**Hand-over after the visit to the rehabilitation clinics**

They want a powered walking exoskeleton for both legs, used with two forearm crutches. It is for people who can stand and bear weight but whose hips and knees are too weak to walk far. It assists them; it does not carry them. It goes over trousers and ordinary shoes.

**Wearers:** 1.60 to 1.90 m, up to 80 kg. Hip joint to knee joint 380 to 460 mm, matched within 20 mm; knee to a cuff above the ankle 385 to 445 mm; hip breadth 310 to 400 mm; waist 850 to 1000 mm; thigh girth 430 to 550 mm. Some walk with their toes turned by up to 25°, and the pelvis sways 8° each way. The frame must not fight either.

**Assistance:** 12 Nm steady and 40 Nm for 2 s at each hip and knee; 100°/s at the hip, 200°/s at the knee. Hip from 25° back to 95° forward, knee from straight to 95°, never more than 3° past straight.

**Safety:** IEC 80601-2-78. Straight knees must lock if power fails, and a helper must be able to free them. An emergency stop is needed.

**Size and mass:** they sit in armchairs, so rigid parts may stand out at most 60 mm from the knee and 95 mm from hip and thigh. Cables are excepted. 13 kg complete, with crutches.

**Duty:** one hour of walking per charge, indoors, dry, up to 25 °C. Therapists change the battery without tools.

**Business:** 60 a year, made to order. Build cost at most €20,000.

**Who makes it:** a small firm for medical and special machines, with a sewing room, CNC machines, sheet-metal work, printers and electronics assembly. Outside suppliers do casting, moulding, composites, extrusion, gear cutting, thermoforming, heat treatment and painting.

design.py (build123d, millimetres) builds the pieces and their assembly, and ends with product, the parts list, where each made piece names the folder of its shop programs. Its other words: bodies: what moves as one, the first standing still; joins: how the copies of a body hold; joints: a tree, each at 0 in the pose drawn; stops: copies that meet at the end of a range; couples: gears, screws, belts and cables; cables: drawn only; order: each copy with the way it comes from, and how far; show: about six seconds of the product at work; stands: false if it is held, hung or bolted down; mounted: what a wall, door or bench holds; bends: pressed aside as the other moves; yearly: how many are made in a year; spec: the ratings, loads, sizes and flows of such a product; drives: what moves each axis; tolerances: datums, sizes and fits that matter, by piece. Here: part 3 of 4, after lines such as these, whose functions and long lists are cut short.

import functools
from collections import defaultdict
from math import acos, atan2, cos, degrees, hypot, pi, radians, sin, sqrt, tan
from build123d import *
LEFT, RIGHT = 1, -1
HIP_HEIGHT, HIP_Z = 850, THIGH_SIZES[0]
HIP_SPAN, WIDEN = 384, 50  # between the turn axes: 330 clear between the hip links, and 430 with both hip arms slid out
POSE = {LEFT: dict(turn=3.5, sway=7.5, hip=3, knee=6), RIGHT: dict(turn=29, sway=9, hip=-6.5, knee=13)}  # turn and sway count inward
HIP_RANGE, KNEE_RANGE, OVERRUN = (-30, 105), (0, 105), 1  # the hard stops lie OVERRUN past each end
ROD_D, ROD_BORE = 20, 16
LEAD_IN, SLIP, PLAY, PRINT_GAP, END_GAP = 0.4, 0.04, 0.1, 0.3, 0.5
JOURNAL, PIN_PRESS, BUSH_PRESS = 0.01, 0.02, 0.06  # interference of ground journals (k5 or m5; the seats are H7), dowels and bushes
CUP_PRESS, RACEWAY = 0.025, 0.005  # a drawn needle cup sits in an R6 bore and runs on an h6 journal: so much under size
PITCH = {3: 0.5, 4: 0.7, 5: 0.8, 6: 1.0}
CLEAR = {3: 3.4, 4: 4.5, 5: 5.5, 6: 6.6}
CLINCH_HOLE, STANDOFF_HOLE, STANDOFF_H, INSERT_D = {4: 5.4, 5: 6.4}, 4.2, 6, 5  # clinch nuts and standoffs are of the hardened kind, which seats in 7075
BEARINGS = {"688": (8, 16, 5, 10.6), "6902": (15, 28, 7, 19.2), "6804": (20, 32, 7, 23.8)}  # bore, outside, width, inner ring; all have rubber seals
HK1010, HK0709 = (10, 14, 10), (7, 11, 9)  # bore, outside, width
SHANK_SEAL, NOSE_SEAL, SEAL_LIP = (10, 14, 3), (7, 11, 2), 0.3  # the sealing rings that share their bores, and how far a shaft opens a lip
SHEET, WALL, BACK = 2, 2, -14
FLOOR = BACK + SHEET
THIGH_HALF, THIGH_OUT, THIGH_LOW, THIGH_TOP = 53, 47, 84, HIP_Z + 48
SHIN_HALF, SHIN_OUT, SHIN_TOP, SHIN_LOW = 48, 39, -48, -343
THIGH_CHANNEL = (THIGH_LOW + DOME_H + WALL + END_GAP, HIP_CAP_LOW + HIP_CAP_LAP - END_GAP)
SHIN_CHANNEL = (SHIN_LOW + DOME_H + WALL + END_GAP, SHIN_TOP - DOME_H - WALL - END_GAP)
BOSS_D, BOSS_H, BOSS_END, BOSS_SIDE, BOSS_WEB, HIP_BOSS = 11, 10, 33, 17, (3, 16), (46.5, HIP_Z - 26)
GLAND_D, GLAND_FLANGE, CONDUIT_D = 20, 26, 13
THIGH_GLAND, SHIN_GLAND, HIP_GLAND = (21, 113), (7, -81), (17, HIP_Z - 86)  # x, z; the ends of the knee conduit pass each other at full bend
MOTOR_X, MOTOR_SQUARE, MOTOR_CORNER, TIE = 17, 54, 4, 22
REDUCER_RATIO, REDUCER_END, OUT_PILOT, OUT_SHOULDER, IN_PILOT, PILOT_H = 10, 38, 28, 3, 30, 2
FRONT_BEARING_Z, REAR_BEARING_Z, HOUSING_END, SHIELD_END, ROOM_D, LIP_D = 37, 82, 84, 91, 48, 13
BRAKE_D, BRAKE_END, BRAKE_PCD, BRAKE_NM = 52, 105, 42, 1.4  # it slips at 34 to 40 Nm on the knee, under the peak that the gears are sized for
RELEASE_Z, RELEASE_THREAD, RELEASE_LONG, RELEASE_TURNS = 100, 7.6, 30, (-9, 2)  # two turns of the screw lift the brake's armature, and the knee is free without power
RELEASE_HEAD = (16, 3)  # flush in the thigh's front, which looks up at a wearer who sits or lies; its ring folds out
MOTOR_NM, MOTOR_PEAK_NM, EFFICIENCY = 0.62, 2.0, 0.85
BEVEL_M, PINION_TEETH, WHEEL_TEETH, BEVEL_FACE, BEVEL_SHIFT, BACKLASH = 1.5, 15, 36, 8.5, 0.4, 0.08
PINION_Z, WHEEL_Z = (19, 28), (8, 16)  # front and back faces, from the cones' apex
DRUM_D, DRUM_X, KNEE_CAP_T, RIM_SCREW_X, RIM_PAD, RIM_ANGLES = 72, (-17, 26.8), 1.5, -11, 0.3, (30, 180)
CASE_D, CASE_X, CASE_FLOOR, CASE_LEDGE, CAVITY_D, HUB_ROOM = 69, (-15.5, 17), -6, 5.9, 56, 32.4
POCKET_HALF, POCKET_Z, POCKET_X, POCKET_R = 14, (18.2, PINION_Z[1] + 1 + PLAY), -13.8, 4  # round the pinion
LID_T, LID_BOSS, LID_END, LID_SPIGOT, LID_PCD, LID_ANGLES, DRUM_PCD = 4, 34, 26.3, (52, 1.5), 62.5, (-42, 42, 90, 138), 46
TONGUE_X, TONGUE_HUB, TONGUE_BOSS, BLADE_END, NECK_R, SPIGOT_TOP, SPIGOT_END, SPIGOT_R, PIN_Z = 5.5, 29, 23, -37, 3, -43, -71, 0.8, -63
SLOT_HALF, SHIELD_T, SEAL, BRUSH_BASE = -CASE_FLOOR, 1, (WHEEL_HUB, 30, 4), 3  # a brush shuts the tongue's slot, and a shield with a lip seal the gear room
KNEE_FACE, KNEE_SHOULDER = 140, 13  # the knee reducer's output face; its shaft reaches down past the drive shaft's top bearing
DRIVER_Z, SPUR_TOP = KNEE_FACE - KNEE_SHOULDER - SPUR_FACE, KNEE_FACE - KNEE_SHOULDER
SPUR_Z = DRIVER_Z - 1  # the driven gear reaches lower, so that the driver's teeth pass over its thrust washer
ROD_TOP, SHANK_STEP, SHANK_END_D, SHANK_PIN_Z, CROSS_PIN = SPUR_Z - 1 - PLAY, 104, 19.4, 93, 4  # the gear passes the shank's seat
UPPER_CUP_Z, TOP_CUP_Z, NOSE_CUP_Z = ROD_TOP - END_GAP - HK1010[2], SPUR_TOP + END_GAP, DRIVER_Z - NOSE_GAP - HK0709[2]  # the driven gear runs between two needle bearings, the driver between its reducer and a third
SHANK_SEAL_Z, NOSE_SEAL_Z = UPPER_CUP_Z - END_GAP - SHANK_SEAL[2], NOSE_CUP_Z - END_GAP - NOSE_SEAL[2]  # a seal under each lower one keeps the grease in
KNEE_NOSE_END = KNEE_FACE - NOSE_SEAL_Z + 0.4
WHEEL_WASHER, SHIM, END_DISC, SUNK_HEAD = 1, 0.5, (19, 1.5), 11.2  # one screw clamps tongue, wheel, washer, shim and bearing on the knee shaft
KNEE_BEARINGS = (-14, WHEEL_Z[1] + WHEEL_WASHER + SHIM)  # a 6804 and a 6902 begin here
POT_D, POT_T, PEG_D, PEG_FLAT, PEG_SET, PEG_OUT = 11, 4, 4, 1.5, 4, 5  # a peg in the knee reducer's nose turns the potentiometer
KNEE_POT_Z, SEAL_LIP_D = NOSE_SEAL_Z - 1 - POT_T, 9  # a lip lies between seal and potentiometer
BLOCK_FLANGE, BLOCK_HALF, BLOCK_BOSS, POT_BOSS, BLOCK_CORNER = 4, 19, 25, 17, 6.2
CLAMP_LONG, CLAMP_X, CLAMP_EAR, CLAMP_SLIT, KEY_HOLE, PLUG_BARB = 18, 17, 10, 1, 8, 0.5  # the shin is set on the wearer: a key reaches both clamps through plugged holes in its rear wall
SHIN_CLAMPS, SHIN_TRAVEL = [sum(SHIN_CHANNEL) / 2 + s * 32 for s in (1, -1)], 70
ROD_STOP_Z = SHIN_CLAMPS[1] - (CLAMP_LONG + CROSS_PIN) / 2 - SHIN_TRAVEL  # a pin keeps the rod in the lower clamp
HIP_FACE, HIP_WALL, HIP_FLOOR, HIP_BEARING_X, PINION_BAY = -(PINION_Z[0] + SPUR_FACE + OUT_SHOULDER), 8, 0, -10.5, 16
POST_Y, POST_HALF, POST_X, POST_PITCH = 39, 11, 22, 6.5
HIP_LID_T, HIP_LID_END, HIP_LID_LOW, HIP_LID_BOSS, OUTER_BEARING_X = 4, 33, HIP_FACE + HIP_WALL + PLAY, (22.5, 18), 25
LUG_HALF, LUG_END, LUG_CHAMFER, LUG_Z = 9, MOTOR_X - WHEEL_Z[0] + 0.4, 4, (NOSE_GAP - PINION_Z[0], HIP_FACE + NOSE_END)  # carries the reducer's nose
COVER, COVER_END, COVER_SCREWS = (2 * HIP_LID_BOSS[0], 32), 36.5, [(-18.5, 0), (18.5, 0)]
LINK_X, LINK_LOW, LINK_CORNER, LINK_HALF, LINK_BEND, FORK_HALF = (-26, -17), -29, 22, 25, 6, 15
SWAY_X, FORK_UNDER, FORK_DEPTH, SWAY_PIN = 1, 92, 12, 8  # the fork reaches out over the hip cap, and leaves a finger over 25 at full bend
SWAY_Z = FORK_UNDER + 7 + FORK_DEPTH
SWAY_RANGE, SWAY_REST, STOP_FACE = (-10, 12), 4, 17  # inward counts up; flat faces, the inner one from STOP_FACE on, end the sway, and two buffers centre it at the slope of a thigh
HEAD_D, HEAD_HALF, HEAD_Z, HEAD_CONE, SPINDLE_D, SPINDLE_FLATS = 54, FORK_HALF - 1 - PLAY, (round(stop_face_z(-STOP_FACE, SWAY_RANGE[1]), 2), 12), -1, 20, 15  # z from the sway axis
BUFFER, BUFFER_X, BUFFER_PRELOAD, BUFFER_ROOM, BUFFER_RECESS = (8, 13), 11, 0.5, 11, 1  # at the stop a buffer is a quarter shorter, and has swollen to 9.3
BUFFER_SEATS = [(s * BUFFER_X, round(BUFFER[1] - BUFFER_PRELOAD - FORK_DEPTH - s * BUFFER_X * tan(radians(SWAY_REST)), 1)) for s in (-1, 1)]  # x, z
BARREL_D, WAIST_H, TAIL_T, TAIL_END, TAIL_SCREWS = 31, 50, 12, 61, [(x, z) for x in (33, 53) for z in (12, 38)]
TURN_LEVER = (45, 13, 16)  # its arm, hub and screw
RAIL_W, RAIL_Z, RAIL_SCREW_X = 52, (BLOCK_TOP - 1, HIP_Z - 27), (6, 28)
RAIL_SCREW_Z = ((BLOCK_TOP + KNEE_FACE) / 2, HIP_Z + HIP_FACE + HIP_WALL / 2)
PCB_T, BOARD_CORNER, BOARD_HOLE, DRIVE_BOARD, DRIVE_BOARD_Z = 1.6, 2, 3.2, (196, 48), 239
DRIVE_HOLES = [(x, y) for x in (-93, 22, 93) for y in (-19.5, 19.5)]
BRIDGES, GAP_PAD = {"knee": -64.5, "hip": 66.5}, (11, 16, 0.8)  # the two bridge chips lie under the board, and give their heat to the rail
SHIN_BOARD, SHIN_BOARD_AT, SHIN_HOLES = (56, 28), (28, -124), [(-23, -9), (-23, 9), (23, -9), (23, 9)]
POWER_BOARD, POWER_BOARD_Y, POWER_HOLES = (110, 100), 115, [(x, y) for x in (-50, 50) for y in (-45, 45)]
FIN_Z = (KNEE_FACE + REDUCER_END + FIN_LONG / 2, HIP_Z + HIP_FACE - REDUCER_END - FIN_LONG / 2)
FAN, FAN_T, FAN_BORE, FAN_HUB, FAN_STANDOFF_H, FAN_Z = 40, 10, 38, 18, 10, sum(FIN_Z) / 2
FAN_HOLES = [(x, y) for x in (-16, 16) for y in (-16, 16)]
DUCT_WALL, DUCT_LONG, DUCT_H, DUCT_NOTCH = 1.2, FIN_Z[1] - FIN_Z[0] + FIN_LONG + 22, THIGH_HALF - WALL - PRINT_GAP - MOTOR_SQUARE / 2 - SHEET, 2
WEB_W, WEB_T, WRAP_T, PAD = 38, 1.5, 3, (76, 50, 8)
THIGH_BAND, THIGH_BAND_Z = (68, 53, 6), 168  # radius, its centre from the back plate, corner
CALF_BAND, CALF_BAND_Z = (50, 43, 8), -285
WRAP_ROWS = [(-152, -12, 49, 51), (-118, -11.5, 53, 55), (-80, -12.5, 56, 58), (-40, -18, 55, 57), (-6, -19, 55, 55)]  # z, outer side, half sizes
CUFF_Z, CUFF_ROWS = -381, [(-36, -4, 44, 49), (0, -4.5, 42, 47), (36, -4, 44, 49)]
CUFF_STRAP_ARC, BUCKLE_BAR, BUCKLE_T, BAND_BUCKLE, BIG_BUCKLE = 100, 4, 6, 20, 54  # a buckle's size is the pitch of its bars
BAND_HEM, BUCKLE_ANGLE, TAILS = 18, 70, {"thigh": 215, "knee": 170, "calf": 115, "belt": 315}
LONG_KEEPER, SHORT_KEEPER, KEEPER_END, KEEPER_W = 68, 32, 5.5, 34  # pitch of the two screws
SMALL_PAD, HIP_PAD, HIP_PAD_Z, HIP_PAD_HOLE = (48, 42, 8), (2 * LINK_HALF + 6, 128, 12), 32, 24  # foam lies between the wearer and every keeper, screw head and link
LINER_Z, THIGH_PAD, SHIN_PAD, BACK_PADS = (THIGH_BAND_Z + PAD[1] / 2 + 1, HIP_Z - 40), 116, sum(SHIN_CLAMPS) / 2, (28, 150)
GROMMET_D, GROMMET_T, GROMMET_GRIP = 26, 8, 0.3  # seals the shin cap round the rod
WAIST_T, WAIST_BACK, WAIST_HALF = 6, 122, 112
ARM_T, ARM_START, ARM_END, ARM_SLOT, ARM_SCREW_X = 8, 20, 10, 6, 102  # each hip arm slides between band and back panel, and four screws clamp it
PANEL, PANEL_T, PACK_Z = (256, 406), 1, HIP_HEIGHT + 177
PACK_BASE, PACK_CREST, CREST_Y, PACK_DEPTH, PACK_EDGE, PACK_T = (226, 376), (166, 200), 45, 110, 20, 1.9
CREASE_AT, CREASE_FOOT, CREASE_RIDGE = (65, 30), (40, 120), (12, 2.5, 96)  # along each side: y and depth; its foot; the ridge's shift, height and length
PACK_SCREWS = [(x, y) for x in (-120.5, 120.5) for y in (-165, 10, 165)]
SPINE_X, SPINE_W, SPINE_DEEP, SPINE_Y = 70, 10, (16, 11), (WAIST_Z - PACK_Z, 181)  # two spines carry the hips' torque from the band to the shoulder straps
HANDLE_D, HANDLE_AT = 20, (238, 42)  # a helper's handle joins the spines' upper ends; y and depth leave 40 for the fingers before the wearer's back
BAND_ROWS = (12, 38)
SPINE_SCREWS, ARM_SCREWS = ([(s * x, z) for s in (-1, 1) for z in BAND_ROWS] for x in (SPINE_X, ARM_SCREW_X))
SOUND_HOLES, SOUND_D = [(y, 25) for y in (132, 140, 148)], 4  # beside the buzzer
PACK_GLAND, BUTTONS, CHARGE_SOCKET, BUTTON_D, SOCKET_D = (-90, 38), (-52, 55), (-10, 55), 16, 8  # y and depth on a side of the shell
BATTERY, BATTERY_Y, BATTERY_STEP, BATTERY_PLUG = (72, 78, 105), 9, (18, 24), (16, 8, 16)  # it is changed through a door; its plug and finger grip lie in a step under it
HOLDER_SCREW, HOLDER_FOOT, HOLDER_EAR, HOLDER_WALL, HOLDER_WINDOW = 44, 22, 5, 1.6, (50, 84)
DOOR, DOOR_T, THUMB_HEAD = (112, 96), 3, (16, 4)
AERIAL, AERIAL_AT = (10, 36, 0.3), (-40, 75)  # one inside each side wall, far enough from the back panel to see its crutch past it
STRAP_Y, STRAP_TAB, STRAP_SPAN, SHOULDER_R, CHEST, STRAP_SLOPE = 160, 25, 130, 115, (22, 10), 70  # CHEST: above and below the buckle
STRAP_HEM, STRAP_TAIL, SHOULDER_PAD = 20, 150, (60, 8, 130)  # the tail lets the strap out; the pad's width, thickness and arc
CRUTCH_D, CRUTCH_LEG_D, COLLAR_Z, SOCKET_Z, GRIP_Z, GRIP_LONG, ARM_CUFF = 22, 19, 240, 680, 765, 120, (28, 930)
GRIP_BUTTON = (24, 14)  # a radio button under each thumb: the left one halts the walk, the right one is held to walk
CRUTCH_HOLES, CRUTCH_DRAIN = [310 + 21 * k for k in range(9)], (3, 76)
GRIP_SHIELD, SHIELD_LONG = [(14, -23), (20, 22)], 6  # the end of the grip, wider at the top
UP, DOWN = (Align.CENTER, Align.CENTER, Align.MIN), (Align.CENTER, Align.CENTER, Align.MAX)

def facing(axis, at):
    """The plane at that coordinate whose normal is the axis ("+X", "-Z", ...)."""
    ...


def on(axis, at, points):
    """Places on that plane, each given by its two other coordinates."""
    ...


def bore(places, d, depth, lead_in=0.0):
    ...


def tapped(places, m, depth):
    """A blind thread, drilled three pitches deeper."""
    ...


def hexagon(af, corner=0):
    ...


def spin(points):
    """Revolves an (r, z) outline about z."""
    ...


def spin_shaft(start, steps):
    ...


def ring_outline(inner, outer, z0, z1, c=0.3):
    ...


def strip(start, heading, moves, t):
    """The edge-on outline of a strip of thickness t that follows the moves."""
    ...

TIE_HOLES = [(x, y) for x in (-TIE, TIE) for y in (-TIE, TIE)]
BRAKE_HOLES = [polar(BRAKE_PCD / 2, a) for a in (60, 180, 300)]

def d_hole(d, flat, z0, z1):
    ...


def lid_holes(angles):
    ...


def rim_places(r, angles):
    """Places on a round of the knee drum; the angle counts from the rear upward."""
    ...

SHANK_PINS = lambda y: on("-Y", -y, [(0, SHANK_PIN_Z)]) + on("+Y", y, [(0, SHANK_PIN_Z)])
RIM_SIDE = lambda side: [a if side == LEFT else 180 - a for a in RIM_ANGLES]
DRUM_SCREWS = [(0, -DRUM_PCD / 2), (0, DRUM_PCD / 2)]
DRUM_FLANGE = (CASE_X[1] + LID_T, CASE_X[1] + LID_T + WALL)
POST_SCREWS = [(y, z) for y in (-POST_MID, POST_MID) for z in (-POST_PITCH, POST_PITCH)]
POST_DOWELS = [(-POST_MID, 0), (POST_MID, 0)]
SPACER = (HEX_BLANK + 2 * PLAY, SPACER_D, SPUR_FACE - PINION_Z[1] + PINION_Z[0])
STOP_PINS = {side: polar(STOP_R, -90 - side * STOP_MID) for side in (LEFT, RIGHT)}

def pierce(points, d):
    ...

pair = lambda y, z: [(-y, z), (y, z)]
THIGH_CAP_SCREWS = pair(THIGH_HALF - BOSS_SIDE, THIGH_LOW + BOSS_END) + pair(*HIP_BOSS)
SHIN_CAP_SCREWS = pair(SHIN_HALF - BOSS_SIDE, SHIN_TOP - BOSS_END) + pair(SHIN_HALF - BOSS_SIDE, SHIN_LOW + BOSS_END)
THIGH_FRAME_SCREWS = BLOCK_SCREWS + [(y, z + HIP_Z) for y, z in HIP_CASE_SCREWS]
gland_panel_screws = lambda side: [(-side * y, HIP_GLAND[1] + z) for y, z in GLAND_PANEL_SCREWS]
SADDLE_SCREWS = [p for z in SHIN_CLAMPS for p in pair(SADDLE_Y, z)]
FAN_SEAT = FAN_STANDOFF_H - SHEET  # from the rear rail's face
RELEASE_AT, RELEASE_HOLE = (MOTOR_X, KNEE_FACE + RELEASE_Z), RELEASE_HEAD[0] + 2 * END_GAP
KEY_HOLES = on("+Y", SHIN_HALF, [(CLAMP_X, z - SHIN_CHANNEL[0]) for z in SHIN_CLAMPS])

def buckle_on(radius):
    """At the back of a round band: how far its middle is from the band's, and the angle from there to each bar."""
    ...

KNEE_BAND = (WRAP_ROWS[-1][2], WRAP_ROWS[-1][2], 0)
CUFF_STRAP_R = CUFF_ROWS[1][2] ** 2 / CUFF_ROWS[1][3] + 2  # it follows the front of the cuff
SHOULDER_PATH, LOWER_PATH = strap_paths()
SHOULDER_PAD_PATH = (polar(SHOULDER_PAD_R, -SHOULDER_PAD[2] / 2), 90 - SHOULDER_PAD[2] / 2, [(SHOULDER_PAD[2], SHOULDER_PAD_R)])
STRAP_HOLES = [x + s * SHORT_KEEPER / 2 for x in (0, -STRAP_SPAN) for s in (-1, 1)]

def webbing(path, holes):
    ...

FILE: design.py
def make_lower_strap():
    return webbing(LOWER_PATH, STRAP_HOLES[2:])


def make_shoulder_pad():
    with BuildPart() as pad:
        extrude(strip(*SHOULDER_PAD_PATH, SHOULDER_PAD[1]), SHOULDER_PAD[0], dir=(0, 0, 1))
    return pad.part


def strap_place(side):
    """On the panel's front: x up the strap, z toward the wearer."""
    return Plane(origin=(-side * SPINE_X, STRAP_Y, -PANEL_T), x_dir=(0, 1, 0), z_dir=(0, 0, -1)).location


SPINE_THREADS = {5: [SPINE_Y[0] + z for z in BAND_ROWS], 4: [STRAP_Y + x for x in STRAP_HOLES]}
SPINE_THREAD_DEPTH = {5: 11, 4: 7}
HOLDER_SCREWS, DOOR_SCREWS = pair(HOLDER_SCREW, HOLDER_FOOT), pair(HOLDER_SCREW, BATTERY_Y)
ARM_NUTS = [(x, SPINE_Y[0] + z) for x, z in ARM_SCREWS]
POWER_STANDOFFS = [(x, y + POWER_BOARD_Y) for x, y in POWER_HOLES]


def make_spine():
    """x runs up the back panel, y away from it."""
    with BuildPart() as spine:
        with BuildSketch() as outline:
            (y, z), k = HANDLE_AT, HANDLE_D / sqrt(8)  # above the shell it leans back by 45 degrees, as wide as the handle
            neck = y - z - 2 * k + SPINE_DEEP[1]
            Polygon((SPINE_Y[0], 0), (y - z + 2 * k, 0), (y + k, z - k), (y - k, z + k), (neck, SPINE_DEEP[1]), (SPINE_Y[1], SPINE_DEEP[1]),
                    (SPINE_Y[0] + WAIST_H, SPINE_DEEP[0]), (SPINE_Y[0], SPINE_DEEP[0]), align=None)
            with Locations(HANDLE_AT):
                Circle(HANDLE_D / 2)
            fillet([v for v in outline.vertices() if v.Y > PLAY and (v.X < SPINE_Y[0] + PLAY or abs(v.X - neck) < PLAY)], 5)
            pierce([HANDLE_AT], CLEAR[5])
        extrude(amount=SPINE_W)
        for m, along in SPINE_THREADS.items():
            tapped(on("-Y", 0, [(x, SPINE_W / 2) for x in along]), m, SPINE_THREAD_DEPTH[m])
    return spine.part


def make_handle():
    half = SPINE_X - SPINE_W / 2
    with BuildPart() as handle:
        Cylinder(HANDLE_D / 2, 2 * half)
        tapped(on("+Z", half, [(0, 0)]) + on("-Z", -half, [(0, 0)]), 5, 13)
    return handle.part


def make_back_panel():
    with BuildPart() as panel:
        with BuildSketch():
            RectangleRounded(*PANEL, 30)
            pierce(PACK_SCREWS + HOLDER_SCREWS, CLINCH_HOLE[4])
            pierce(ARM_NUTS, CLINCH_HOLE[5])
            for m, along in SPINE_THREADS.items():
                pierce([hole for y in along for hole in pair(SPINE_X, y)], CLEAR[m])
            pierce(POWER_STANDOFFS, STANDOFF_HOLE)
        extrude(amount=PANEL_T)
    return panel.part


def pack_form(out=0.0, low=0.0):
    """The backpack's faceted hump from z = low up: its inside, or with out = PACK_T its outside."""
    slopes = [(PACK_BASE[0] - PACK_CREST[0]) / 2 / PACK_DEPTH, *(((PACK_BASE[1] - PACK_CREST[1]) / 2 + s * CREST_Y) / PACK_DEPTH for s in (1, -1))]
    with BuildPart() as form:
        for z in (-PACK_EDGE, PACK_DEPTH + out):
            x, below, above = (size / 2 + out * hypot(1, k) - k * z for size, k in zip((PACK_BASE[0], PACK_BASE[1], PACK_BASE[1]), slopes))
            with BuildSketch(Plane.XY.offset(z)):
                Polygon((-x, -below), (x, -below), (x, above), (-x, above), align=None)
        loft(ruled=True)
        fillet([e for e in form.edges() if e.center().Z > 0], PACK_EDGE + out)
        for side in (LEFT, RIGHT):
            wall, (shift, high, long) = pack_side(side, *CREASE_AT) * Pos(0, 0, out - PACK_T - PLAY), CREASE_RIDGE
            for at, size in ((wall, CREASE_FOOT), (wall * Pos(side * shift, 0, high), (WALL, long))):
                with BuildSketch(at):
                    Rectangle(*size)
            loft(ruled=True)
        split(bisect_by=Plane.XY.offset(low))
    return form.part


def pack_side(side, y, depth):
    """A place on the outside of the shell's left or right wall."""
    draft = atan2((PACK_BASE[0] - PACK_CREST[0]) / 2, PACK_DEPTH)
    return Plane(origin=(-side * (PACK_BASE[0] / 2 - depth * tan(draft)), y, depth), x_dir=(sin(draft), 0, side * cos(draft)), z_dir=(-side * cos(draft), 0, sin(draft))).offset(PACK_T).location


SHELL_HOLES = [(pack_side(side, *at), d + 0.5) for side in (LEFT, RIGHT) for at, d in ((PACK_GLAND, GLAND_D), (BUTTONS, BUTTON_D))] + [(pack_side(LEFT, *CHARGE_SOCKET), SOCKET_D + 0.5)]
SHELL_HOLES += [(pack_side(RIGHT, *at), SOUND_D) for at in SOUND_HOLES] + [(place, CLEAR[4]) for place in on("+Z", PACK_DEPTH + PACK_T, DOOR_SCREWS)]
BATTERY_ROOM = (BATTERY[0] + 2 * END_GAP, BATTERY[1] + 2 * END_GAP, 4.5)  # and its corner


def make_pack_shell():
    with BuildPart() as shell:
        add(pack_form(PACK_T))
        with BuildSketch():
            RectangleRounded(*PANEL, 30)
            pierce(PACK_SCREWS, CLEAR[4])
        extrude(amount=PACK_T)
        add(pack_form(low=-1), mode=Mode.SUBTRACT)
        with BuildSketch(Plane.XY.offset(PACK_DEPTH)):
            with Locations((0, BATTERY_Y)):
                RectangleRounded(*BATTERY_ROOM)
        extrude(amount=PACK_T, mode=Mode.SUBTRACT)
        with Locations(*((s * SPINE_X, SPINE_Y[1], 0) for s in (-1, 1))):  # notches, open toward the panel, through which the spines run out
            Box(SPINE_W + 2 * END_GAP, PANEL[1] / 2 - SPINE_Y[1] + 1, 2 * (SPINE_DEEP[1] + END_GAP), align=(Align.CENTER, Align.MIN, Align.CENTER), mode=Mode.SUBTRACT)
        for place, d in SHELL_HOLES:
            bore([place], d, 2 * PACK_T)
    return shell.part


def make_battery_holder():
    """A well from the back panel up to the shell's crest."""
    (wide, long, corner), screws = BATTERY_ROOM, pair(HOLDER_SCREW, 0)
    with BuildPart() as holder:
        with BuildSketch():
            RectangleRounded(wide + 2 * HOLDER_WALL, long + 2 * HOLDER_WALL, corner + HOLDER_WALL)
        extrude(amount=PACK_DEPTH)
        with BuildSketch():
            with Locations((0, HOLDER_FOOT - BATTERY_Y)):
                SlotCenterToCenter(2 * HOLDER_SCREW, BOSS_D)
                pierce(screws, CLEAR[4])
        extrude(amount=HOLDER_EAR)
        with BuildSketch(Plane.XY.offset(PACK_DEPTH)):
            SlotCenterToCenter(2 * HOLDER_SCREW, BOSS_D)
        extrude(amount=-BOSS_H)
        bore(on("+Z", PACK_DEPTH, screws), INSERT_D, BOSS_H - 2)
        with BuildSketch():
            RectangleRounded(*BATTERY_ROOM)
        extrude(amount=PACK_DEPTH, mode=Mode.SUBTRACT)
        for wall in (Plane.XZ, Plane.YZ):  # lets out the leads and the warmth
            with BuildSketch(wall):
                with Locations((0, PACK_DEPTH / 2)):
                    RectangleRounded(*HOLDER_WINDOW, 8)
            extrude(amount=long, both=True, mode=Mode.SUBTRACT)
    return holder.part


def make_battery_door():
    with BuildPart() as door:
        with BuildSketch():
            RectangleRounded(*DOOR, 12)
            pierce(pair(HOLDER_SCREW, 0), CLEAR[4])
        extrude(amount=DOOR_T)
    return door.part


# ================================================================ bought parts
def make_ring(inner, outer, top, bottom=0.0):
    with BuildPart() as ring:
        spin(ring_outline(inner, outer, bottom, top, min(0.3, (top - bottom) / 8)))
    return ring.part


def make_inner_ring(size):
    d, _, width, shoulder = BEARINGS[size]
    return make_ring(d, shoulder, width)


def make_outer_ring(size):
    _, outside, width, shoulder = BEARINGS[size]
    return make_ring(shoulder + 0.4, outside, width)


def make_bush(d, flange, length, wall):
    """A flanged polymer bush; the flange, as thick as the wall, stands on z = 0."""
    r, outside = d / 2 + (SLIP / 2 if d == SWAY_PIN else 0), (d + BUSH_PRESS) / 2 + wall
    with BuildPart() as bush:
        spin([(r, -length), (d / 2 + wall - 0.3, -length), (outside, 0.5 - length), (outside, 0), (flange / 2, 0), (flange / 2, wall), (r + 0.5, wall), (r, wall - 0.5)])
    return bush.part


def make_screw(m, length, button=False):
    head, high, key = ({3: (5.7, 1.65, 2), 4: (7.6, 2.2, 2.5), 5: (9.5, 2.75, 3), 6: (10.5, 3.3, 4)} if button else {3: (5.5, 3, 2.5), 4: (7, 4, 3), 5: (8.5, 5, 4), 6: (10, 6, 5)})[m]
    crown = [(head / 2, 0.15 * high), (0.45 * head, 0.4 * high), (0.33 * head, 0.8 * high), (0.62 * key, high)] if button else [(head / 2, 0.9 * high), (0.45 * head, high)]
    with BuildPart() as screw:
        spin([(0, -length), (0.38 * m, -length), (m / 2, 0.12 * m - length), (m / 2, 0), (head / 2, 0), *crown, (0, high)])
        extrude(Plane.XY.offset(high) * hexagon(key), -0.55 * high, mode=Mode.SUBTRACT)
    return screw.part


def make_sunk_screw(length):
    """M5, with its origin in the top of the head."""
    with BuildPart() as screw:
        spin([(0, -length), (2, -length), (2.5, 0.5 - length), (2.5, 2.5 - SUNK_HEAD / 2), (SUNK_HEAD / 2, 0), (0, 0)])
        extrude(hexagon(3), -1.9, mode=Mode.SUBTRACT)
    return screw.part


def make_needle_bearing(d, outside, width):
    return make_ring(d + CUP_PRESS, outside, width)


def make_lip_seal(d, outside, t):
    a, b = d / 2, outside / 2
    with BuildPart() as seal:
        spin([(a + 1, 0), (b, 0), (b, t), (a + 0.5, t), (a - SEAL_LIP, 0.75 * t), (a + 1, t / 4)])
    return seal.part


def make_hole_plug():
    r = KEY_HOLE / 2
    with BuildPart() as plug:
        spin([(0, -WALL - 1.5), (r - PLUG_BARB, -WALL - 1.5), (r + PLUG_BARB, -WALL), (r, -WALL), (r, 0), (r + 1.5, 0), (r + 1, 0.8), (0, 0.8)])
    return plug.part


def make_buffer():
    with BuildPart() as buffer:
        Cylinder(BUFFER[0] / 2, BUFFER[1], align=DOWN)
    return buffer.part


def make_buckle(web, pitch, under=BUCKLE_T / 2):
    """Shut, with a bar at each end; the webbing runs along x, and the frame reaches that far under the bars' middle."""
    with BuildPart() as buckle:
        with BuildSketch(Plane.XY.offset(-under)):
            RectangleRounded(pitch + 3 * BUCKLE_BAR, web + 8, 3)
            with Locations(*pair(pitch / 2, 0)):
                Rectangle(3 * BUCKLE_BAR + 1, web + 1, mode=Mode.SUBTRACT)
        extrude(amount=under + BUCKLE_T / 2)
        with Locations(*pair(pitch / 2, 0)):
            Cylinder(BUCKLE_BAR / 2, web + 2, rotation=(90, 0, 0))
    return buckle.part


def make_dowel(d, length):
    with BuildPart() as dowel:
        spin_shaft(0, [(d, length)])
    return dowel.part


def make_clinch_nut(m):
    shank, body = CLINCH_HOLE[m] / 2, {4: 7.9, 5: 8.7}[m] / 2
    with BuildPart() as nut:
        spin([(m / 2, -0.9), (shank, -0.9), (shank, 0), (body, 0), (body, 2), (m / 2, 2)])
    return nut.part


def make_sleeve(inner, outer, z0, z1):
    with BuildPart() as sleeve:
        spin([(inner / 2, z0), (outer / 2, z0), (outer / 2, z1), (inner / 2, z1)])
    return sleeve.part


def make_pot_rotor():
    with BuildPart() as rotor:
        Cylinder(3, POT_T, align=UP)
        d_hole(PEG_D, PEG_FLAT, 0, POT_T)
    return rotor.part


def make_gland():
    r = CONDUIT_D / 2
    with BuildPart() as gland:
        spin([(r - 1.5, -7), (GLAND_D / 2, -7), (GLAND_D / 2, 0), (GLAND_FLANGE / 2, 0), (GLAND_FLANGE / 2, 3), (GLAND_FLANGE / 2 - 2, 5), (r, 5), (r, -5), (r - 1.5, -5)])
    return gland.part


def make_lock_nut(d):
    with BuildPart() as nut:
        extrude(hexagon(d + 4), -4)
        Cylinder(d / 2, 4, align=DOWN, mode=Mode.SUBTRACT)
    return nut.part


def make_stop_button():
    with BuildPart() as button:
        spin([(0, -26), (7, -26), (7, -10), (BUTTON_D / 2, -10), (BUTTON_D / 2, 0), (11, 0), (11, 5), (7, 5), (7, 10), (15, 10), (15, 15), (10, 19), (0, 20)])
    return button.part


def make_main_switch():
    with BuildPart() as switch:
        spin([(0, -26), (7, -26), (7, -10), (BUTTON_D / 2, -10), (BUTTON_D / 2, 0), (9.5, 0), (9.5, 1), (8, 2), (6, 2), (6, 1.5), (0, 1.5)])
    return switch.part


def make_charge_socket():
    with BuildPart() as socket:
        spin([(0, -13), (3.25, -13), (3.25, -8), (SOCKET_D / 2, -8), (SOCKET_D / 2, 0), (5, 0), (5, 2), (2.9, 2), (2.9, -7.5), (0, -7.5)])
    return socket.part


def make_block(size):
    with BuildPart() as block:
        Box(*size, align=UP)
    return block.part


def make_battery():
    with BuildPart() as battery:
        Box(*BATTERY, align=UP)
        fillet(battery.edges().filter_by(Axis.Z), BATTERY_ROOM[2] - END_GAP)
        chamfer(battery.edges().group_by(Axis.Z)[0], 1)
        with Locations((0, BATTERY[1] / 2, BATTERY[2])):
            Box(BATTERY[0], 2 * BATTERY_STEP[0], BATTERY_STEP[1], align=DOWN, mode=Mode.SUBTRACT)
            with Locations((0, -BATTERY_STEP[0], -7)):
                Box(BATTERY[0] - 12, 24, BATTERY_STEP[1] - 7, align=DOWN, mode=Mode.SUBTRACT)
    return battery.part


def make_thumb_screw(length):
    r, high = THUMB_HEAD[0] / 2, THUMB_HEAD[1]
    with BuildPart() as screw:
        spin([(0, -length), (1.5, -length), (2, 0.5 - length), (2, 0), (r, 0), (r, high - 0.5), (r - 0.5, high), (0, high)])
        with PolarLocations(r + 0.4, 12):
            Cylinder(1.2, high, align=UP, mode=Mode.SUBTRACT)
    return screw.part


def make_turn_lever():
    """Its arm can be lifted and set round, and is parked backward."""
    long, hub, shank = TURN_LEVER
    with BuildPart() as lever:
        spin([(0, -shank), (2.3, -shank), (3, 0.7 - shank), (3, 0), (hub / 2, 0), (hub / 2, 18), (0, 18)])
        with BuildSketch(Plane.XZ):
            Polygon((0, 10), (long, 18), (long, 24), (0, 17), align=None)
        extrude(amount=3.5, both=True)
        fillet(lever.edges().group_by(Axis.X)[-1].filter_by(Axis.Z), 2.5)
    return lever.part


def make_fan():
    with BuildPart() as fan:
        with BuildSketch():
            RectangleRounded(FAN, FAN, 3)
            pierce(FAN_HOLES, CLEAR[3])
            Circle(FAN_BORE / 2, mode=Mode.SUBTRACT)
            Circle(FAN_HUB / 2)
        extrude(amount=FAN_T)
        for turn in (0, 90):
            Box(FAN_BORE + 1, 2, 1.5, rotation=(0, 0, turn), align=UP)
        with Locations((0, 0, 5.5)), PolarLocations(FAN_HUB / 2 + 4, 7):
            Box(10, 7, 0.6, rotation=(40, 0, 0))
    return fan.part


def make_crutch_tip():
    with BuildPart() as tip:
        spin([(0, 0), (15, 0), (17, 2), (17, 11), (15.5, 12), (13.5, 39), (12.5, 40), (CRUTCH_LEG_D / 2, 40), (CRUTCH_LEG_D / 2, 12), (0, 12)])
    return tip.part


def make_crutch_leg():
    with BuildPart() as leg:
        add(make_sleeve(CRUTCH_LEG_D - 2.4, CRUTCH_LEG_D, 12, CRUTCH_HOLES[3] + 10))
        with Locations(*on("-Y", 1 - CRUTCH_LEG_D / 2, [(0, CRUTCH_HOLES[2])])):  # the spring pin
            Cylinder(3.2, 4, align=UP)
        bore(on("-Y", -CRUTCH_LEG_D / 2, [(0, CRUTCH_DRAIN[1])]), CRUTCH_DRAIN[0], CRUTCH_LEG_D / 2)
    return leg.part


def make_crutch_tube():
    with BuildPart() as tube:
        add(make_sleeve(CRUTCH_LEG_D + 0.2, CRUTCH_D, COLLAR_Z - 5, GRIP_Z - 25))
        bore(on("-Y", -CRUTCH_D / 2, [(0, z) for z in CRUTCH_HOLES]), 7, CRUTCH_D / 2)
    return tube.part

def make_crutch_collar():
    z, r = COLLAR_Z, CRUTCH_D / 2
    with BuildPart() as collar:
        spin([(CRUTCH_LEG_D / 2, z - 16), (12, z - 16), (14.5, z - 12), (14.5, z - 2), (13.5, z), (14.5, z + 2), (14.5, z + 13), (13, z + 16), (r, z + 16), (r, z - 5), (CRUTCH_LEG_D / 2, z - 5)])
    return collar.part


def make_crutch_grip():
    cuff = Plane(origin=(0, *ARM_CUFF)).rotated((-12, 0, 0))
    with BuildPart() as grip:
        for y, z, across, along in ((0, SOCKET_Z, 13.5, 13.5), (0, SOCKET_Z + 20, 13.7, 14), (0, GRIP_Z - 40, 14, 15.5), (2, GRIP_Z, 14, 19), (20, GRIP_Z + 50, 12, 13), (44, GRIP_Z + 105, 13, 10), (66, GRIP_Z + 160, 17, 7)):
            with BuildSketch(Plane.XY.offset(z)):
                with Locations((0, y)):
                    Ellipse(across, along + 0.1)
        loft()
        for y, across, high in ((-3, 11, 17), (30, 13, 14), (70, 15, 16), (GRIP_LONG - 20, 14, 15), (GRIP_LONG - SHIELD_LONG, 16, 20)):
            with BuildSketch(Plane.XZ.offset(y)):
                with Locations((0, GRIP_Z)):
                    Ellipse(across, high)
        loft()
        with BuildSketch(Plane.XZ.offset(GRIP_LONG)) as shield:
            Polygon(*((x, GRIP_Z + z) for x, z in GRIP_SHIELD), *((-x, GRIP_Z + z) for x, z in GRIP_SHIELD[::-1]), align=None)
            fillet(shield.vertices(), 13)
        extrude(amount=-SHIELD_LONG)
        fillet(grip.edges().group_by(Axis.Y)[0], 2)
        with BuildPart():  # the forearm cuff
            with BuildSketch(cuff):
                Circle(45)
                Circle(41, mode=Mode.SUBTRACT)
            extrude(amount=40, both=True)
            with BuildSketch(Plane(origin=cuff.origin, x_dir=cuff.y_dir, z_dir=cuff.x_dir)) as side:
                Polygon((-36, 36), (-30, -14), (46, -40), (46, 36), align=None)
                fillet(side.vertices().sort_by(Axis.X)[:2], 24)
                pierce([(-4, 8)], 22)
            extrude(amount=50, both=True, mode=Mode.INTERSECT)
        bore(on("-Z", SOCKET_Z, [(0, 0)]), CRUTCH_D, GRIP_Z - 25 - SOCKET_Z)
        bore(on("-Y", -GRIP_LONG, [(0, GRIP_Z)]), *GRIP_BUTTON)
    return grip.part


def make_crutch_button():
    r, deep = (GRIP_BUTTON[0] + BUSH_PRESS) / 2, GRIP_BUTTON[1]
    with BuildPart() as button:
        spin([(0, -deep), (r, -deep), (r, 0), (r - 2, 1), (0, 1)])
    return button.part


# ================================================================ putting it together
places, bodies, joins, joints, couples, stops, bends, cables = defaultdict(list), defaultdict(list, waist=[]), [], [], [], [], [], []
X, Y, Z = Vector(1, 0, 0), Vector(0, 1, 0), Vector(0, 0, 1)
ALONG_X, FLAT, OVER = Rot(0, 90, 0), Plane.YZ.location, Rot(180, 0, 0)
NAME = {LEFT: "left", RIGHT: "right"}


def spot(frame, *point):
    return [round(v, 3) for v in (frame * Pos(*point)).position]


def heading(frame, way):
    return [round(v, 5) for v in (frame * Pos(way)).position - frame.position]


def copy(piece, at, body):
    places[piece].append(at)
    bodies[body].append(name := f"{piece}-{len(places[piece])}")
    return name


class Bench:
    """A sub-assembly: what is put on it, in order. Places and ways are given in its frame."""

    def __init__(self, name, frame, body):
        self.name, self.frame, self.body, self.steps = name, frame, body, []

    def step(self, names, way=None, travel=120):
        step = {"put": names}
        if isinstance(way, str):
            step["in_place"] = way
        elif isinstance(way, list):
            step["path"] = [heading(self.frame, move) for move in way]
        elif way is not None:
            step.update({"from": heading(self.frame, way), "travel": travel})
        self.steps.append(step)
        return names

    def put(self, piece, at, way=None, travel=120, body=None, join=None):
        """One copy, or a list of copies that come the same way; join is (the other copy, how)."""
        names = self.step([copy(piece, self.frame * p, body or self.body) for p in (at if isinstance(at, list) else [at])], way, travel)
        joins.extend([name, *join] for name in names if join)
        return names if isinstance(at, list) else names[0]

    def drive_in(self, piece, spots, travel=120, body=None, join=None):
        """Screws, nuts and pins that go in along their own axis."""
        return self.put(piece, spots, Vector(heading(spots[0], Z)), travel, body, join)

    def unit(self, parts, way=None, travel=120):
        return self.step([copy(piece, self.frame * at, body) for piece, at, body in parts], way, travel)

    def bearing(self, size, at, way, outer_body, inner_body):
        return self.unit([(f"Bearing {size} outer", at, outer_body), (f"Bearing {size} inner", at, inner_body)], way)

    def take(self, other, way=None, travel=150):
        self.steps.append({"group": other.name, "steps": other.steps})
        self.step(["@" + other.name], way, travel)


def hinge(name, on_body, moves, frame, at, axis, **more):
    joints.append({"name": name, "type": "hinge", "on": on_body, "moves": moves, "at": spot(frame, *at), "axis": heading(frame, axis), **more})


def leg_frames(side):
    pose = POSE[side]
    turn = Pos(side * HIP_SPAN / 2, 0, HIP_HEIGHT + SWAY_Z) * Rot(0, 0, 90 - side * (90 + pose["turn"]))
    link = turn * Rot(0, pose["sway"], 0) * Pos(-SWAY_X, 0, -SWAY_Z)
    thigh = link * Rot(-side * pose["hip"], 0, 0) * Pos(0, 0, -HIP_Z)
    return turn, link, thigh, thigh * Rot(side * pose["knee"], 0, 0)


BEVEL_RATIO = WHEEL_TEETH / PINION_TEETH
RATIO = BEVEL_RATIO * REDUCER_RATIO
drives = []


def build_motor(joint, frame, thigh_body, output, spin_by):
    """Reducer and motor of one joint, and the reducer's output, which stands turned by spin_by."""
    out, rotor, home = f"{joint} output", f"{joint} rotor", Location()
    bench = Bench(f"{joint} motor", frame, thigh_body)
    _, carrier, sun = bench.unit([("Reducer case", home, thigh_body), (output, Rot(0, 0, spin_by), out), ("Reducer input", home, rotor)])
    housing = bench.put("Motor housing", home, Z)
    stator = bench.put("Stator", home, Z)
    press = Bench(f"{joint} rotor set", frame, rotor)  # each bearing is pressed on by its inner ring, with the shaft's other end on the anvil
    shaft = press.put("Rotor shaft", home)
    magnets = press.put("Rotor", home, Z)
    front = press.bearing("688", Pos(0, 0, FRONT_BEARING_Z), -Z, thigh_body, rotor)
    rear = press.bearing("688", Pos(0, 0, REAR_BEARING_Z), Z, thigh_body, rotor)
    bench.take(press, Z)
    shield = bench.put("End shield", home, Z)
    joins.extend([[front[1], shaft, "press"], [rear[1], shaft, "press"], [front[0], housing, "glue"], [rear[0], shield, "glue"], [stator, housing, "glue"], [magnets, shaft, "glue"]])
    hinge(out, thigh_body, out, frame, (0, 0, 0), Z)
    hinge(rotor, thigh_body, rotor, frame, (0, 0, 0), Z)
    couples.append({"follows": rotor, "drive": out, "ratio": REDUCER_RATIO, "between": [sun, carrier], "unit": True})
    knee = "knee" in joint
    drives.append({"joint": joint, "by": [stator, magnets], "rated": round(MOTOR_NM * RATIO * EFFICIENCY, 1), "peak": round(MOTOR_PEAK_NM * RATIO * EFFICIENCY, 1), "speed": 200 if knee else 100, "brake": knee})
    return bench, carrier


def build_knee(side):
    n, hand, bend = NAME[side], NAME[side].capitalize(), side * POSE[side]["knee"]
    thigh, shin, rod = f"{n} thigh", f"{n} shin", f"{n} drive shaft"
    bent, spun = Rot(bend, 0, 0), Rot(0, 0, -BEVEL_RATIO * bend)
    frame, along = leg_frames(side)[2], lambda x: ALONG_X * Pos(0, 0, x)
    knee = Bench(f"{n} knee joint", frame, thigh)
    case = knee.put(f"{hand} knee case", Location())
    knee.put("Needle bearing", Pos(0, 0, POCKET_Z[1] + END_GAP), [-(HK1010[2] + END_GAP + PLAY) * Z, 60 * X], join=(case, "press"))  # drawn in through the shank
    knee.put("Shank seal", Pos(0, 0, SHANK_SEAL_Z), Z, join=(case, "press"))
    knee.put("Needle bearing", Pos(0, 0, UPPER_CUP_Z), Z, join=(case, "press"))
    knee.put("Thrust washer", Pos(0, 0, POCKET_Z[1] - 1), X)
    pinion = knee.put("Bevel pinion", spun, X, body=rod)
    knee.put("Gear washer", Pos(0, 0, ROD_TOP), Z)
    drive_shaft = knee.put("Drive shaft", spun, Z, body=rod, join=(pinion, "glue"))
    inner = knee.bearing("6804", along(KNEE_BEARINGS[0]), X, thigh, shin)
    shaft = knee.put("Knee shaft", bent * ALONG_X, X, body=shin)
    tongue = knee.put("Tongue", bent, X, body=shin)
    guard = Bench(f"{n} gear shield", frame, thigh)
    shield = guard.put(f"{hand} gear shield", Location())
    guard.put("Lip seal", along(CASE_LEDGE + SHIELD_T), X, join=(shield, "glue"))
    bends.append([guard.put(f"{hand} brush", Location(), -X, join=(shield, "glue")), tongue])
    knee.take(guard, X)
    wheel = knee.put("Bevel wheel", bent * ALONG_X, X, body=shin, join=(shaft, "glue"))
    knee.put("Wheel washer", along(WHEEL_Z[1]), X, body=shin)
    knee.put("Shim", along(WHEEL_Z[1] + WHEEL_WASHER), X, body=shin)
    outer = knee.bearing("6902", along(KNEE_BEARINGS[1]), X, thigh, shin)
    knee.put("End disc", along(KNEE_BEARINGS[1] + 7), X, body=shin)
    knee.drive_in("Sunk screw M5x12", [along(KNEE_BEARINGS[1] + 7 + END_DISC[1])], body=shin)
    knee.put("Knee lid", FLAT, X)
    knee.drive_in("Cap screw M3x10", on("+X", DRUM_FLANGE[0], lid_holes([side * a for a in LID_ANGLES])))
    knee.put("Drum back" if side == LEFT else "Right drum back", Location(), -X)
    for place in rim_places(DRUM_D / 2 + RIM_PAD, RIM_SIDE(side)):
        knee.drive_in("Button screw M3x6", [place])
    drum = knee.put(f"{hand} drum", Location(), X)
    knee.drive_in("Button screw M3x6", on("+X", DRUM_FLANGE[1], DRUM_SCREWS))
    knee.put("Knee cap", FLAT, X, join=(drum, "snap"))
    joins.extend([[inner[1], shaft, "press"], [outer[1], shaft, "press"], [shield, case, "glue"]])

    drive = Bench(f"{n} knee drive", frame, thigh)
    block = drive.put("Knee block", Location())
    drive.put("Nose seal", Pos(MOTOR_X, 0, NOSE_SEAL_Z), Z, join=(block, "press"))
    drive.put("Nose bearing", Pos(MOTOR_X, 0, NOSE_CUP_Z), Z, join=(block, "press"))
    drive.put("Nose bearing", Pos(0, 0, TOP_CUP_Z), -Z, join=(block, "press"))
    drive.take(knee, -Z)
    joins.append([case, block, "glue"])
    for place in SHANK_PINS(BLOCK_HALF - 12):
        drive.drive_in("Dowel 4x12", [place], join=(block, "press"))
    seat, out = Pos(MOTOR_X, 0, KNEE_FACE) * Rot(0, 0, -90 * side), f"{n} knee output"
    spin_by = 90 * side + BEVEL_RATIO * bend
    motor, carrier = build_motor(f"{n} knee", frame * seat, thigh, "Knee reducer output", spin_by)
    driver = motor.put("Spur gear", Rot(0, 0, spin_by) * Pos(0, 0, DRIVER_Z - KNEE_FACE), -Z, body=out, join=(carrier, "glue"))
    motor.put("Sensor peg", Pos(0, 0, -KNEE_NOSE_END), -Z, body=out, join=(carrier, "glue"))
    drive.take(motor, Z)
    drive.drive_in("Cap screw M4x100", [seat * p for p in on("+Z", SHIELD_END, TIE_HOLES)])
    pot_at = seat * Pos(0, 0, KNEE_POT_Z - KNEE_FACE)
    pot, _ = drive.unit([("Potentiometer body", pot_at, thigh), ("Potentiometer rotor", pot_at, out)], [-12 * Z, 60 * X])
    joins.append([pot, block, "glue"])
    drive.unit([("Brake body", seat, thigh), ("Brake disc", seat, f"{n} knee rotor")], Z)
    drive.drive_in("Button screw M3x20", [seat * p for p in on("+Z", BRAKE_END, BRAKE_HOLES)])

    hinge(f"{n} knee", thigh, shin, frame, (0, 0, 0), side * X, range=[a - POSE[side]["knee"] for a in KNEE_RANGE])
    hinge(rod, thigh, rod, frame, (0, 0, SPUR_Z / 2), Z)
    couples.append({"follows": rod, "drive": f"{n} knee", "ratio": -side * BEVEL_RATIO, "between": [pinion, wheel]})
    couples.append({"follows": out, "drive": rod, "ratio": -1, "between": [driver, drive_shaft]})
    return drive, tongue


def build_hip(side):
    n, swing = NAME[side], side * POSE[side]["hip"]
    thigh, link, out = f"{n} thigh", f"{n} link", f"{n} hip output"
    frame, still = leg_frames(side)[2] * Pos(0, 0, HIP_Z), Rot(swing, 0, 0)
    hip = Bench(f"{n} hip drive", frame, thigh)
    case = hip.put("Hip case", Location())
    inner = hip.bearing("6804", ALONG_X * Pos(0, 0, HIP_BEARING_X), X, thigh, link)
    shaft = hip.put("Hip shaft", still * ALONG_X, X, body=link)
    wheel = hip.put("Bevel wheel", still * Pos(MOTOR_X, 0, 0) * Rot(0, -90, 0), X, body=link, join=(shaft, "glue"))
    hip.put("Wheel sleeve", ALONG_X * Pos(0, 0, MOTOR_X - WHEEL_Z[0]), X, body=link)
    hip.drive_in("Dowel 3x10", on("+X", POST_X - 6.5, POST_DOWELS), join=(case, "press"))
    top = Bench(f"{n} hip lid", frame, thigh)
    lid = top.put("Hip lid", Location())
    top.put("Nose bearing", Pos(MOTOR_X, 0, LUG_Z[0]), -Z, join=(lid, "press"))
    hip.take(top, X)
    hip.drive_in("Cap screw M4x12", on("+X", POST_X + HIP_LID_T, POST_SCREWS))
    outer = hip.bearing("6902", ALONG_X * Pos(0, 0, OUTER_BEARING_X), X, thigh, link)
    cover = hip.put("Sensor cover", Location(), X)
    hip.drive_in("Button screw M3x8", on("+X", COVER_END, COVER_SCREWS))
    pot_at = ALONG_X * Pos(0, 0, COVER_END - POT_T)
    pot, _ = hip.unit([("Potentiometer body", pot_at, thigh), ("Potentiometer rotor", still * pot_at, link)], X)
    joins.extend([[inner[1], shaft, "press"], [outer[1], shaft, "press"], [pot, cover, "glue"]])
    seat = Pos(MOTOR_X, 0, HIP_FACE) * OVER * Rot(0, 0, 90 * side)
    spin_by = BEVEL_RATIO * swing + 90 * side
    motor, carrier = build_motor(f"{n} hip", frame * seat, thigh, "Reducer output", spin_by)
    motor.put("Pinion spacer", Pos(0, 0, -OUT_SHOULDER - SPACER[2]), -Z, body=out)
    pinion = motor.put("Bevel pinion", Pos(0, 0, HIP_FACE) * Rot(0, 0, spin_by), -Z, body=out, join=(carrier, "glue"))
    hip.take(motor, -Z)
    hip.drive_in("Cap screw M4x100", [seat * p for p in on("+Z", SHIELD_END, TIE_HOLES)])
    hinge(f"{n} hip", link, thigh, frame, (0, 0, 0), -side * X, range=[a - POSE[side]["hip"] for a in HIP_RANGE])
    couples.append({"follows": out, "drive": f"{n} hip", "ratio": side * BEVEL_RATIO, "between": [pinion, wheel]})
    return hip


def wall_side(side):
    return "+Y" if side > 0 else "-Y"


def build_cover(piece, name, frame, body, at, screws=(), gland=None):
    cover = Bench(name, frame, body)
    shell = cover.put(piece, at)
    if screws:
        cover.drive_in("Insert", on("-X", FLOOR, screws), join=(shell, "press"))  # knurled, and set hot
    if gland:
        build_gland(cover, gland, WALL, Vector(heading(at, Z)))
    return cover


def build_gland(bench, at, wall, along):
    """The nut is brought along the inside of the wall, and run onto the gland."""
    bench.drive_in("Conduit gland", [at])
    bench.put("Gland nut", at * Pos(0, 0, -wall), [-5.3 * Vector(heading(at, Z)), 30 * along])


def turned_for(side, z):
    """Pieces that both legs share are turned over about their middle, at z, for the right one."""
    return Pos(0, 0, z) * (Location() if side == LEFT else OVER)


def thread_band(bench, side, piece, size, x, z):
    radius, centre, _ = size
    buckle = bench.put("Band buckle", Pos(x - centre, 0, z) * Rot(0, 0, side * BUCKLE_ANGLE) * FLAT * Pos(0, 0, buckle_on(radius)[0]), side * Y, 40)
    return bench.put(piece, turned_for(side, z) * Pos(x, 0, -WEB_W / 2), "threaded", join=(buckle, "sew"))


def build_band(bench, side, plate, piece, size, z, keeper_piece, pitch, pad_piece):
    bench.drive_in("Clinch nut", on("+X", FLOOR, pair(pitch / 2, z)), join=(plate, "press"))
    holder = bench.put(keeper_piece, facing("+X", BACK - WEB_T - SHEET).location * Pos(0, z), -X)
    thread_band(bench, side, piece, size, BACK, z)
    bench.drive_in("Button screw M4x8", on("-X", BACK - WEB_T - SHEET, pair(pitch / 2, z)), 30)
    bench.put(pad_piece, facing("+X", BACK - WEB_T - SHEET - PAD[2]).location * Pos(0, z), -X, 30, join=(holder, "glue"))


def drive_board_place(side):
    return Plane(origin=(MOTOR_X, -side * (MOTOR_SQUARE / 2 + STANDOFF_H), DRIVE_BOARD_Z), x_dir=Z, z_dir=-side * Y).location


def shin_board_place(side):
    return Plane(origin=(BACK + STANDOFF_H, side * SHIN_BOARD_AT[0], SHIN_BOARD_AT[1]), x_dir=Z, z_dir=X).location


def build_board(bench, piece, at, holes, carrier):
    way = Vector(heading(at, Z))
    bench.put("Standoff", [at * Pos(*p, -STANDOFF_H) for p in holes], -way, join=(carrier, "press"))
    bench.put(piece, at, way)
    bench.drive_in("Button screw M3x6", [at * Pos(*p, PCB_T) for p in holes])


def build_leg(side):
    n, hand = NAME[side], NAME[side].capitalize()
    thigh, shin, link, swivel = (f"{n} {part}" for part in ("thigh", "shin", "link", "swivel"))
    turn_frame, link_frame, frame, shin_frame = leg_frames(side)
    leg, half = Bench(f"{n} leg", frame, thigh), MOTOR_SQUARE / 2
    rail_at = lambda s: Plane.XZ.offset(-s * (half + SHEET / 2) - SHEET / 2).location
    rail_screws = lambda s, z: on(wall_side(s), s * (half + SHEET), [(x, z) for x in RAIL_SCREW_X])
    knee, tongue = build_knee(side)
    leg.take(knee)
    rear, air = Bench(f"{n} rear rail", frame, thigh), Plane(origin=(MOTOR_X, side * (half + SHEET), FAN_Z), x_dir=X, z_dir=side * Y).location
    rear_rail = rear.put("Rear rail", rail_at(side))
    rear.put("Fan standoff", [air * Pos(*p, -SHEET) for p in FAN_HOLES], -side * Y, join=(rear_rail, "press"))
    rear.put("Fan", air * Pos(0, 0, FAN_SEAT), side * Y)
    rear.put("Air duct", air, side * Y)
    rear.drive_in("Button screw M3x16", [air * Pos(*p, FAN_SEAT + FAN_T + DUCT_WALL) for p in FAN_HOLES])
    leg.take(rear, side * Y)
    leg.drive_in("Button screw M4x8", rail_screws(side, RAIL_SCREW_Z[0]))
    leg.take(build_hip(side), Z)
    leg.drive_in("Button screw M4x8", rail_screws(side, RAIL_SCREW_Z[1]))
    front = Bench(f"{n} front rail", frame, thigh)
    front_rail = front.put("Rail", rail_at(-side))
    front.put("Gap pad", [drive_board_place(side) * Pos(x, 0, SHEET - STANDOFF_H) for x in BRIDGES.values()], -side * Y, join=(front_rail, "glue"))
    build_board(front, "Drive board", drive_board_place(side), DRIVE_HOLES, front_rail)
    leg.take(front, -side * Y)
    leg.drive_in("Button screw M4x8", [p for z in RAIL_SCREW_Z for p in rail_screws(-side, z)])
    plate_at = Plane(origin=(BACK + SHEET / 2 - side * SHEET / 2, 0, 0), x_dir=side * Y, z_dir=side * X).location
    back = Bench(f"{n} thigh back", frame, thigh)
    plate = back.put("Thigh plate", plate_at)
    build_band(back, side, plate, "Thigh band", THIGH_BAND, THIGH_BAND_Z, "Long keeper", LONG_KEEPER, "Pad")
    leg.take(back, -X)
    leg.drive_in("Button screw M4x8", on("-X", BACK, THIGH_FRAME_SCREWS))
    leg.take(build_cover("Gland panel", f"{n} gland panel", frame, thigh, Pos(0, 0, HIP_GLAND[1]) * (OVER if side == LEFT else Location()), gland_panel_screws(side),
                         on(wall_side(-side), -side * THIGH_HALF, [HIP_GLAND])[0]), -side * Y)
    leg.drive_in("Button screw M4x8", on("-X", BACK, gland_panel_screws(side)))
    housings = [name for name in bodies[thigh] if name.startswith("Motor housing")]
    for housing, z in zip(housings, FIN_Z):  # with heat-conducting epoxy
        leg.put("Motor fins", Pos(0, 0, z - FAN_Z) * air * Pos(0, 0, -SHEET), side * Y, join=(housing, "glue"))
    leg.put(f"{hand} thigh channel", Pos(0, 0, THIGH_CHANNEL[0]), X)
    leg.take(build_cover("Hip cap", f"{n} hip cap", frame, thigh, Location(), THIGH_CAP_SCREWS[2:]), X)
    leg.take(build_cover(f"{hand} thigh cap", f"{n} thigh cap", frame, thigh, Pos(0, 0, THIGH_LOW), THIGH_CAP_SCREWS[:2], on(wall_side(side), side * THIGH_HALF, [THIGH_GLAND])[0]), X)
    leg.drive_in("Button screw M4x8", on("-X", BACK, THIGH_CAP_SCREWS))
    release_at = on(wall_side(-side), -side * (THIGH_HALF - RELEASE_HEAD[1]), [RELEASE_AT])
    leg.drive_in("Release screw", release_at, body=f"{n} release")
    joints.append({"name": f"{n} release", "type": "screw", "on": thigh, "moves": f"{n} release", "at": spot(frame * release_at[0], 0, 0, 0), "axis": heading(frame, side * Y),
                   "pitch": PITCH[5], "range": [360 * turns for turns in RELEASE_TURNS], "comes_out": True})
    # Pads hold by hook tape, and peel off the screws under them
    pad_at = lambda z: facing("+X", BACK - PAD[2]).location * Pos(0, z)
    leg.put("Pad", pad_at(THIGH_PAD), -X, join=(plate, "glue"))
    leg.put("Thigh liner", pad_at(sum(LINER_Z) / 2), -X, join=(plate, "glue"))

    back = Bench(f"{n} shin back", shin_frame, shin)
    plate = back.put("Shin plate", plate_at)
    saddles = back.put("Saddle", [turned_for(side, z) for z in SHIN_CLAMPS], X)
    back.drive_in("Button screw M4x8", on("-X", BACK, SADDLE_SCREWS))
    build_board(back, "Shin board", shin_board_place(side), SHIN_HOLES, plate)
    build_band(back, side, plate, "Calf band", CALF_BAND, CALF_BAND_Z, "Short keeper", SHORT_KEEPER, "Small pad")
    back.put("Pad", [pad_at(z) * Rot(0, 0, 90) for z in (SHIN_PAD, CUFF_Z)], -X, join=(plate, "glue"))
    # Cuff and wrap are faced neoprene, and hold to the plate by hook tape that is glued to it
    cuff = [back.put("Ankle cuff panel", Pos(0, 0, CUFF_Z) * turned, way, join=(plate, "glue")) for turned, way in ((Location(), -Y), (OVER, Y))]
    _, outer, across, along = CUFF_ROWS[1]
    back.put("Cuff strap", Pos(outer - across, -side * (along + WEB_T / 2 - CUFF_STRAP_R), CUFF_Z - WEB_W / 2) * Rot(0, 0, -90 * side), -side * Y, join=(cuff[side == RIGHT], "sew"))
    lower = Bench(leg.name, shin_frame, shin)
    lower.steps = leg.steps
    rod = lower.put("Shin rod", Location(), -Z, join=(tongue, "glue"))
    lower.drive_in("Dowel 3x10", on("+X", ROD_D / 2 - 10, [(0, PIN_Z)]), join=(tongue, "press"))
    lower.put("Rod grommet", Pos(0, 0, SHIN_TOP - GROMMET_T), -Z, 300, join=(rod, "press"))
    lower.take(back, -Z, 320)
    lower.drive_in("Dowel 4x24", on("+Y", -12, [(0, ROD_STOP_Z)]), join=(rod, "press"))
    lower.drive_in("Cap screw M5x20", on(wall_side(side), side * CLAMP_EAR, [(CLAMP_X, z) for z in SHIN_CLAMPS]))
    joins.extend([saddle, rod, "clamp"] for saddle in saddles)
    channel_at = turned_for(side, sum(SHIN_CHANNEL) / 2) * Pos(0, 0, (SHIN_CHANNEL[0] - SHIN_CHANNEL[1]) / 2)
    channel = lower.put("Shin channel", channel_at, X)
    lower.drive_in("Hole plug", [channel_at * place for place in KEY_HOLES], join=(channel, "snap"))
    lower.take(build_cover(f"{hand} shin cap", f"{n} shin cap", shin_frame, shin, Pos(0, 0, SHIN_TOP) * OVER, SHIN_CAP_SCREWS[:2], on(wall_side(side), side * SHIN_HALF, [SHIN_GLAND])[0]), X)
    lower.take(build_cover("Ankle cap", f"{n} ankle cap", shin_frame, shin, Pos(0, 0, SHIN_LOW), SHIN_CAP_SCREWS[2:]), X)
    lower.drive_in("Button screw M4x8", on("-X", BACK, SHIN_CAP_SCREWS))
    wrap = [lower.put(piece, Location(), -X, join=(plate, "glue")) for piece in ("Knee wrap panel", "Knee wrap flap")]
    lower.put(f"{hand} wrap lap", Location(), -side * Y, join=(wrap[side == LEFT], "sew"))
    knee_band = thread_band(lower, side, "Knee band", KNEE_BAND, WRAP_ROWS[-1][1], WRAP_ROWS[-1][0] + WEB_W / 2)
    joins.extend([[*cuff, "sew"], [*wrap, "sew"], *([knee_band, panel, "sew"] for panel in wrap)])  # they are sewn on the outer side only, and open on the inner one

    fork = Bench(f"{n} hip fork", link_frame, link)
    hip_link = fork.put("Hip link", Location())
    fork.drive_in("Dowel 6x20", on("+X", LINK_X[0], [STOP_PINS[side]]), join=(hip_link, "press"))
    for s in (1, -1):
        fork.put("Sway bush", on(wall_side(-s), s * FORK_HALF, [(SWAY_X, SWAY_Z)])[0], [-s * 11 * Y, 40 * Z], join=(hip_link, "press"))
    sprung = Bench(f"{n} swivel", turn_frame, swivel)
    head = sprung.put("Hip swivel", Location())
    sprung.put("Spindle ring", Pos(0, 0, HEAD_Z[1]), Z)
    bends.extend([buffer, hip_link] for buffer in sprung.put("Sway buffer", [Pos(x, 0, z) for x, z in BUFFER_SEATS], -Z, join=(head, "glue")))
    fork.take(sprung, Z)
    fork.drive_in("Dowel 8x50", on("+Y", -LINK_HALF, [(SWAY_X, SWAY_Z)]), body=swivel, join=(head, "press"))
    upper = Bench(leg.name, link_frame, link)
    upper.steps = leg.steps
    upper.take(fork, -X)
    upper.drive_in("Large washer", on("-X", LINK_X[0], [(0, 0)]))
    upper.drive_in("Button screw M6x12", on("-X", LINK_X[0] - 2, [(0, 0)]))
    upper.put("Hip pad", facing("+X", LINK_X[0] - HIP_PAD[2]).location * Pos(0, HIP_PAD_Z), -X, join=(hip_link, "glue"))
    lean = POSE[side]["sway"]
    hinge(f"{n} sway", swivel, link, turn_frame, (0, 0, 0), Y, range=[end - lean for end in SWAY_RANGE], holds_by="load")  # the wearer's leg leans it against the buffers
    if side == RIGHT:
        joints[-1]["after"] = {f"{n} turn": -POSE[side]["turn"], f"{n} hip": 24}
    stops.extend({"joint": f"{n} sway", "at": end, "between": [hip_link, head]} for end in joints[-1]["range"])
    return leg


PACK = Plane(origin=(0, WAIST_BACK + WAIST_T + ARM_T + PANEL_T, PACK_Z), x_dir=-X, z_dir=Y).location
POWER_BOARD_PLACE = Pos(0, POWER_BOARD_Y, STANDOFF_H - PANEL_T)
BATTERY_PLUG_AT = (0, BATTERY_Y + (BATTERY[1] - BATTERY_STEP[0]) / 2, BATTERY[2] - BATTERY_STEP[1])


def aerial_place(side):
    return pack_side(side, *AERIAL_AT) * Pos(0, 0, -PACK_T) * Rot(0, 180, 0)
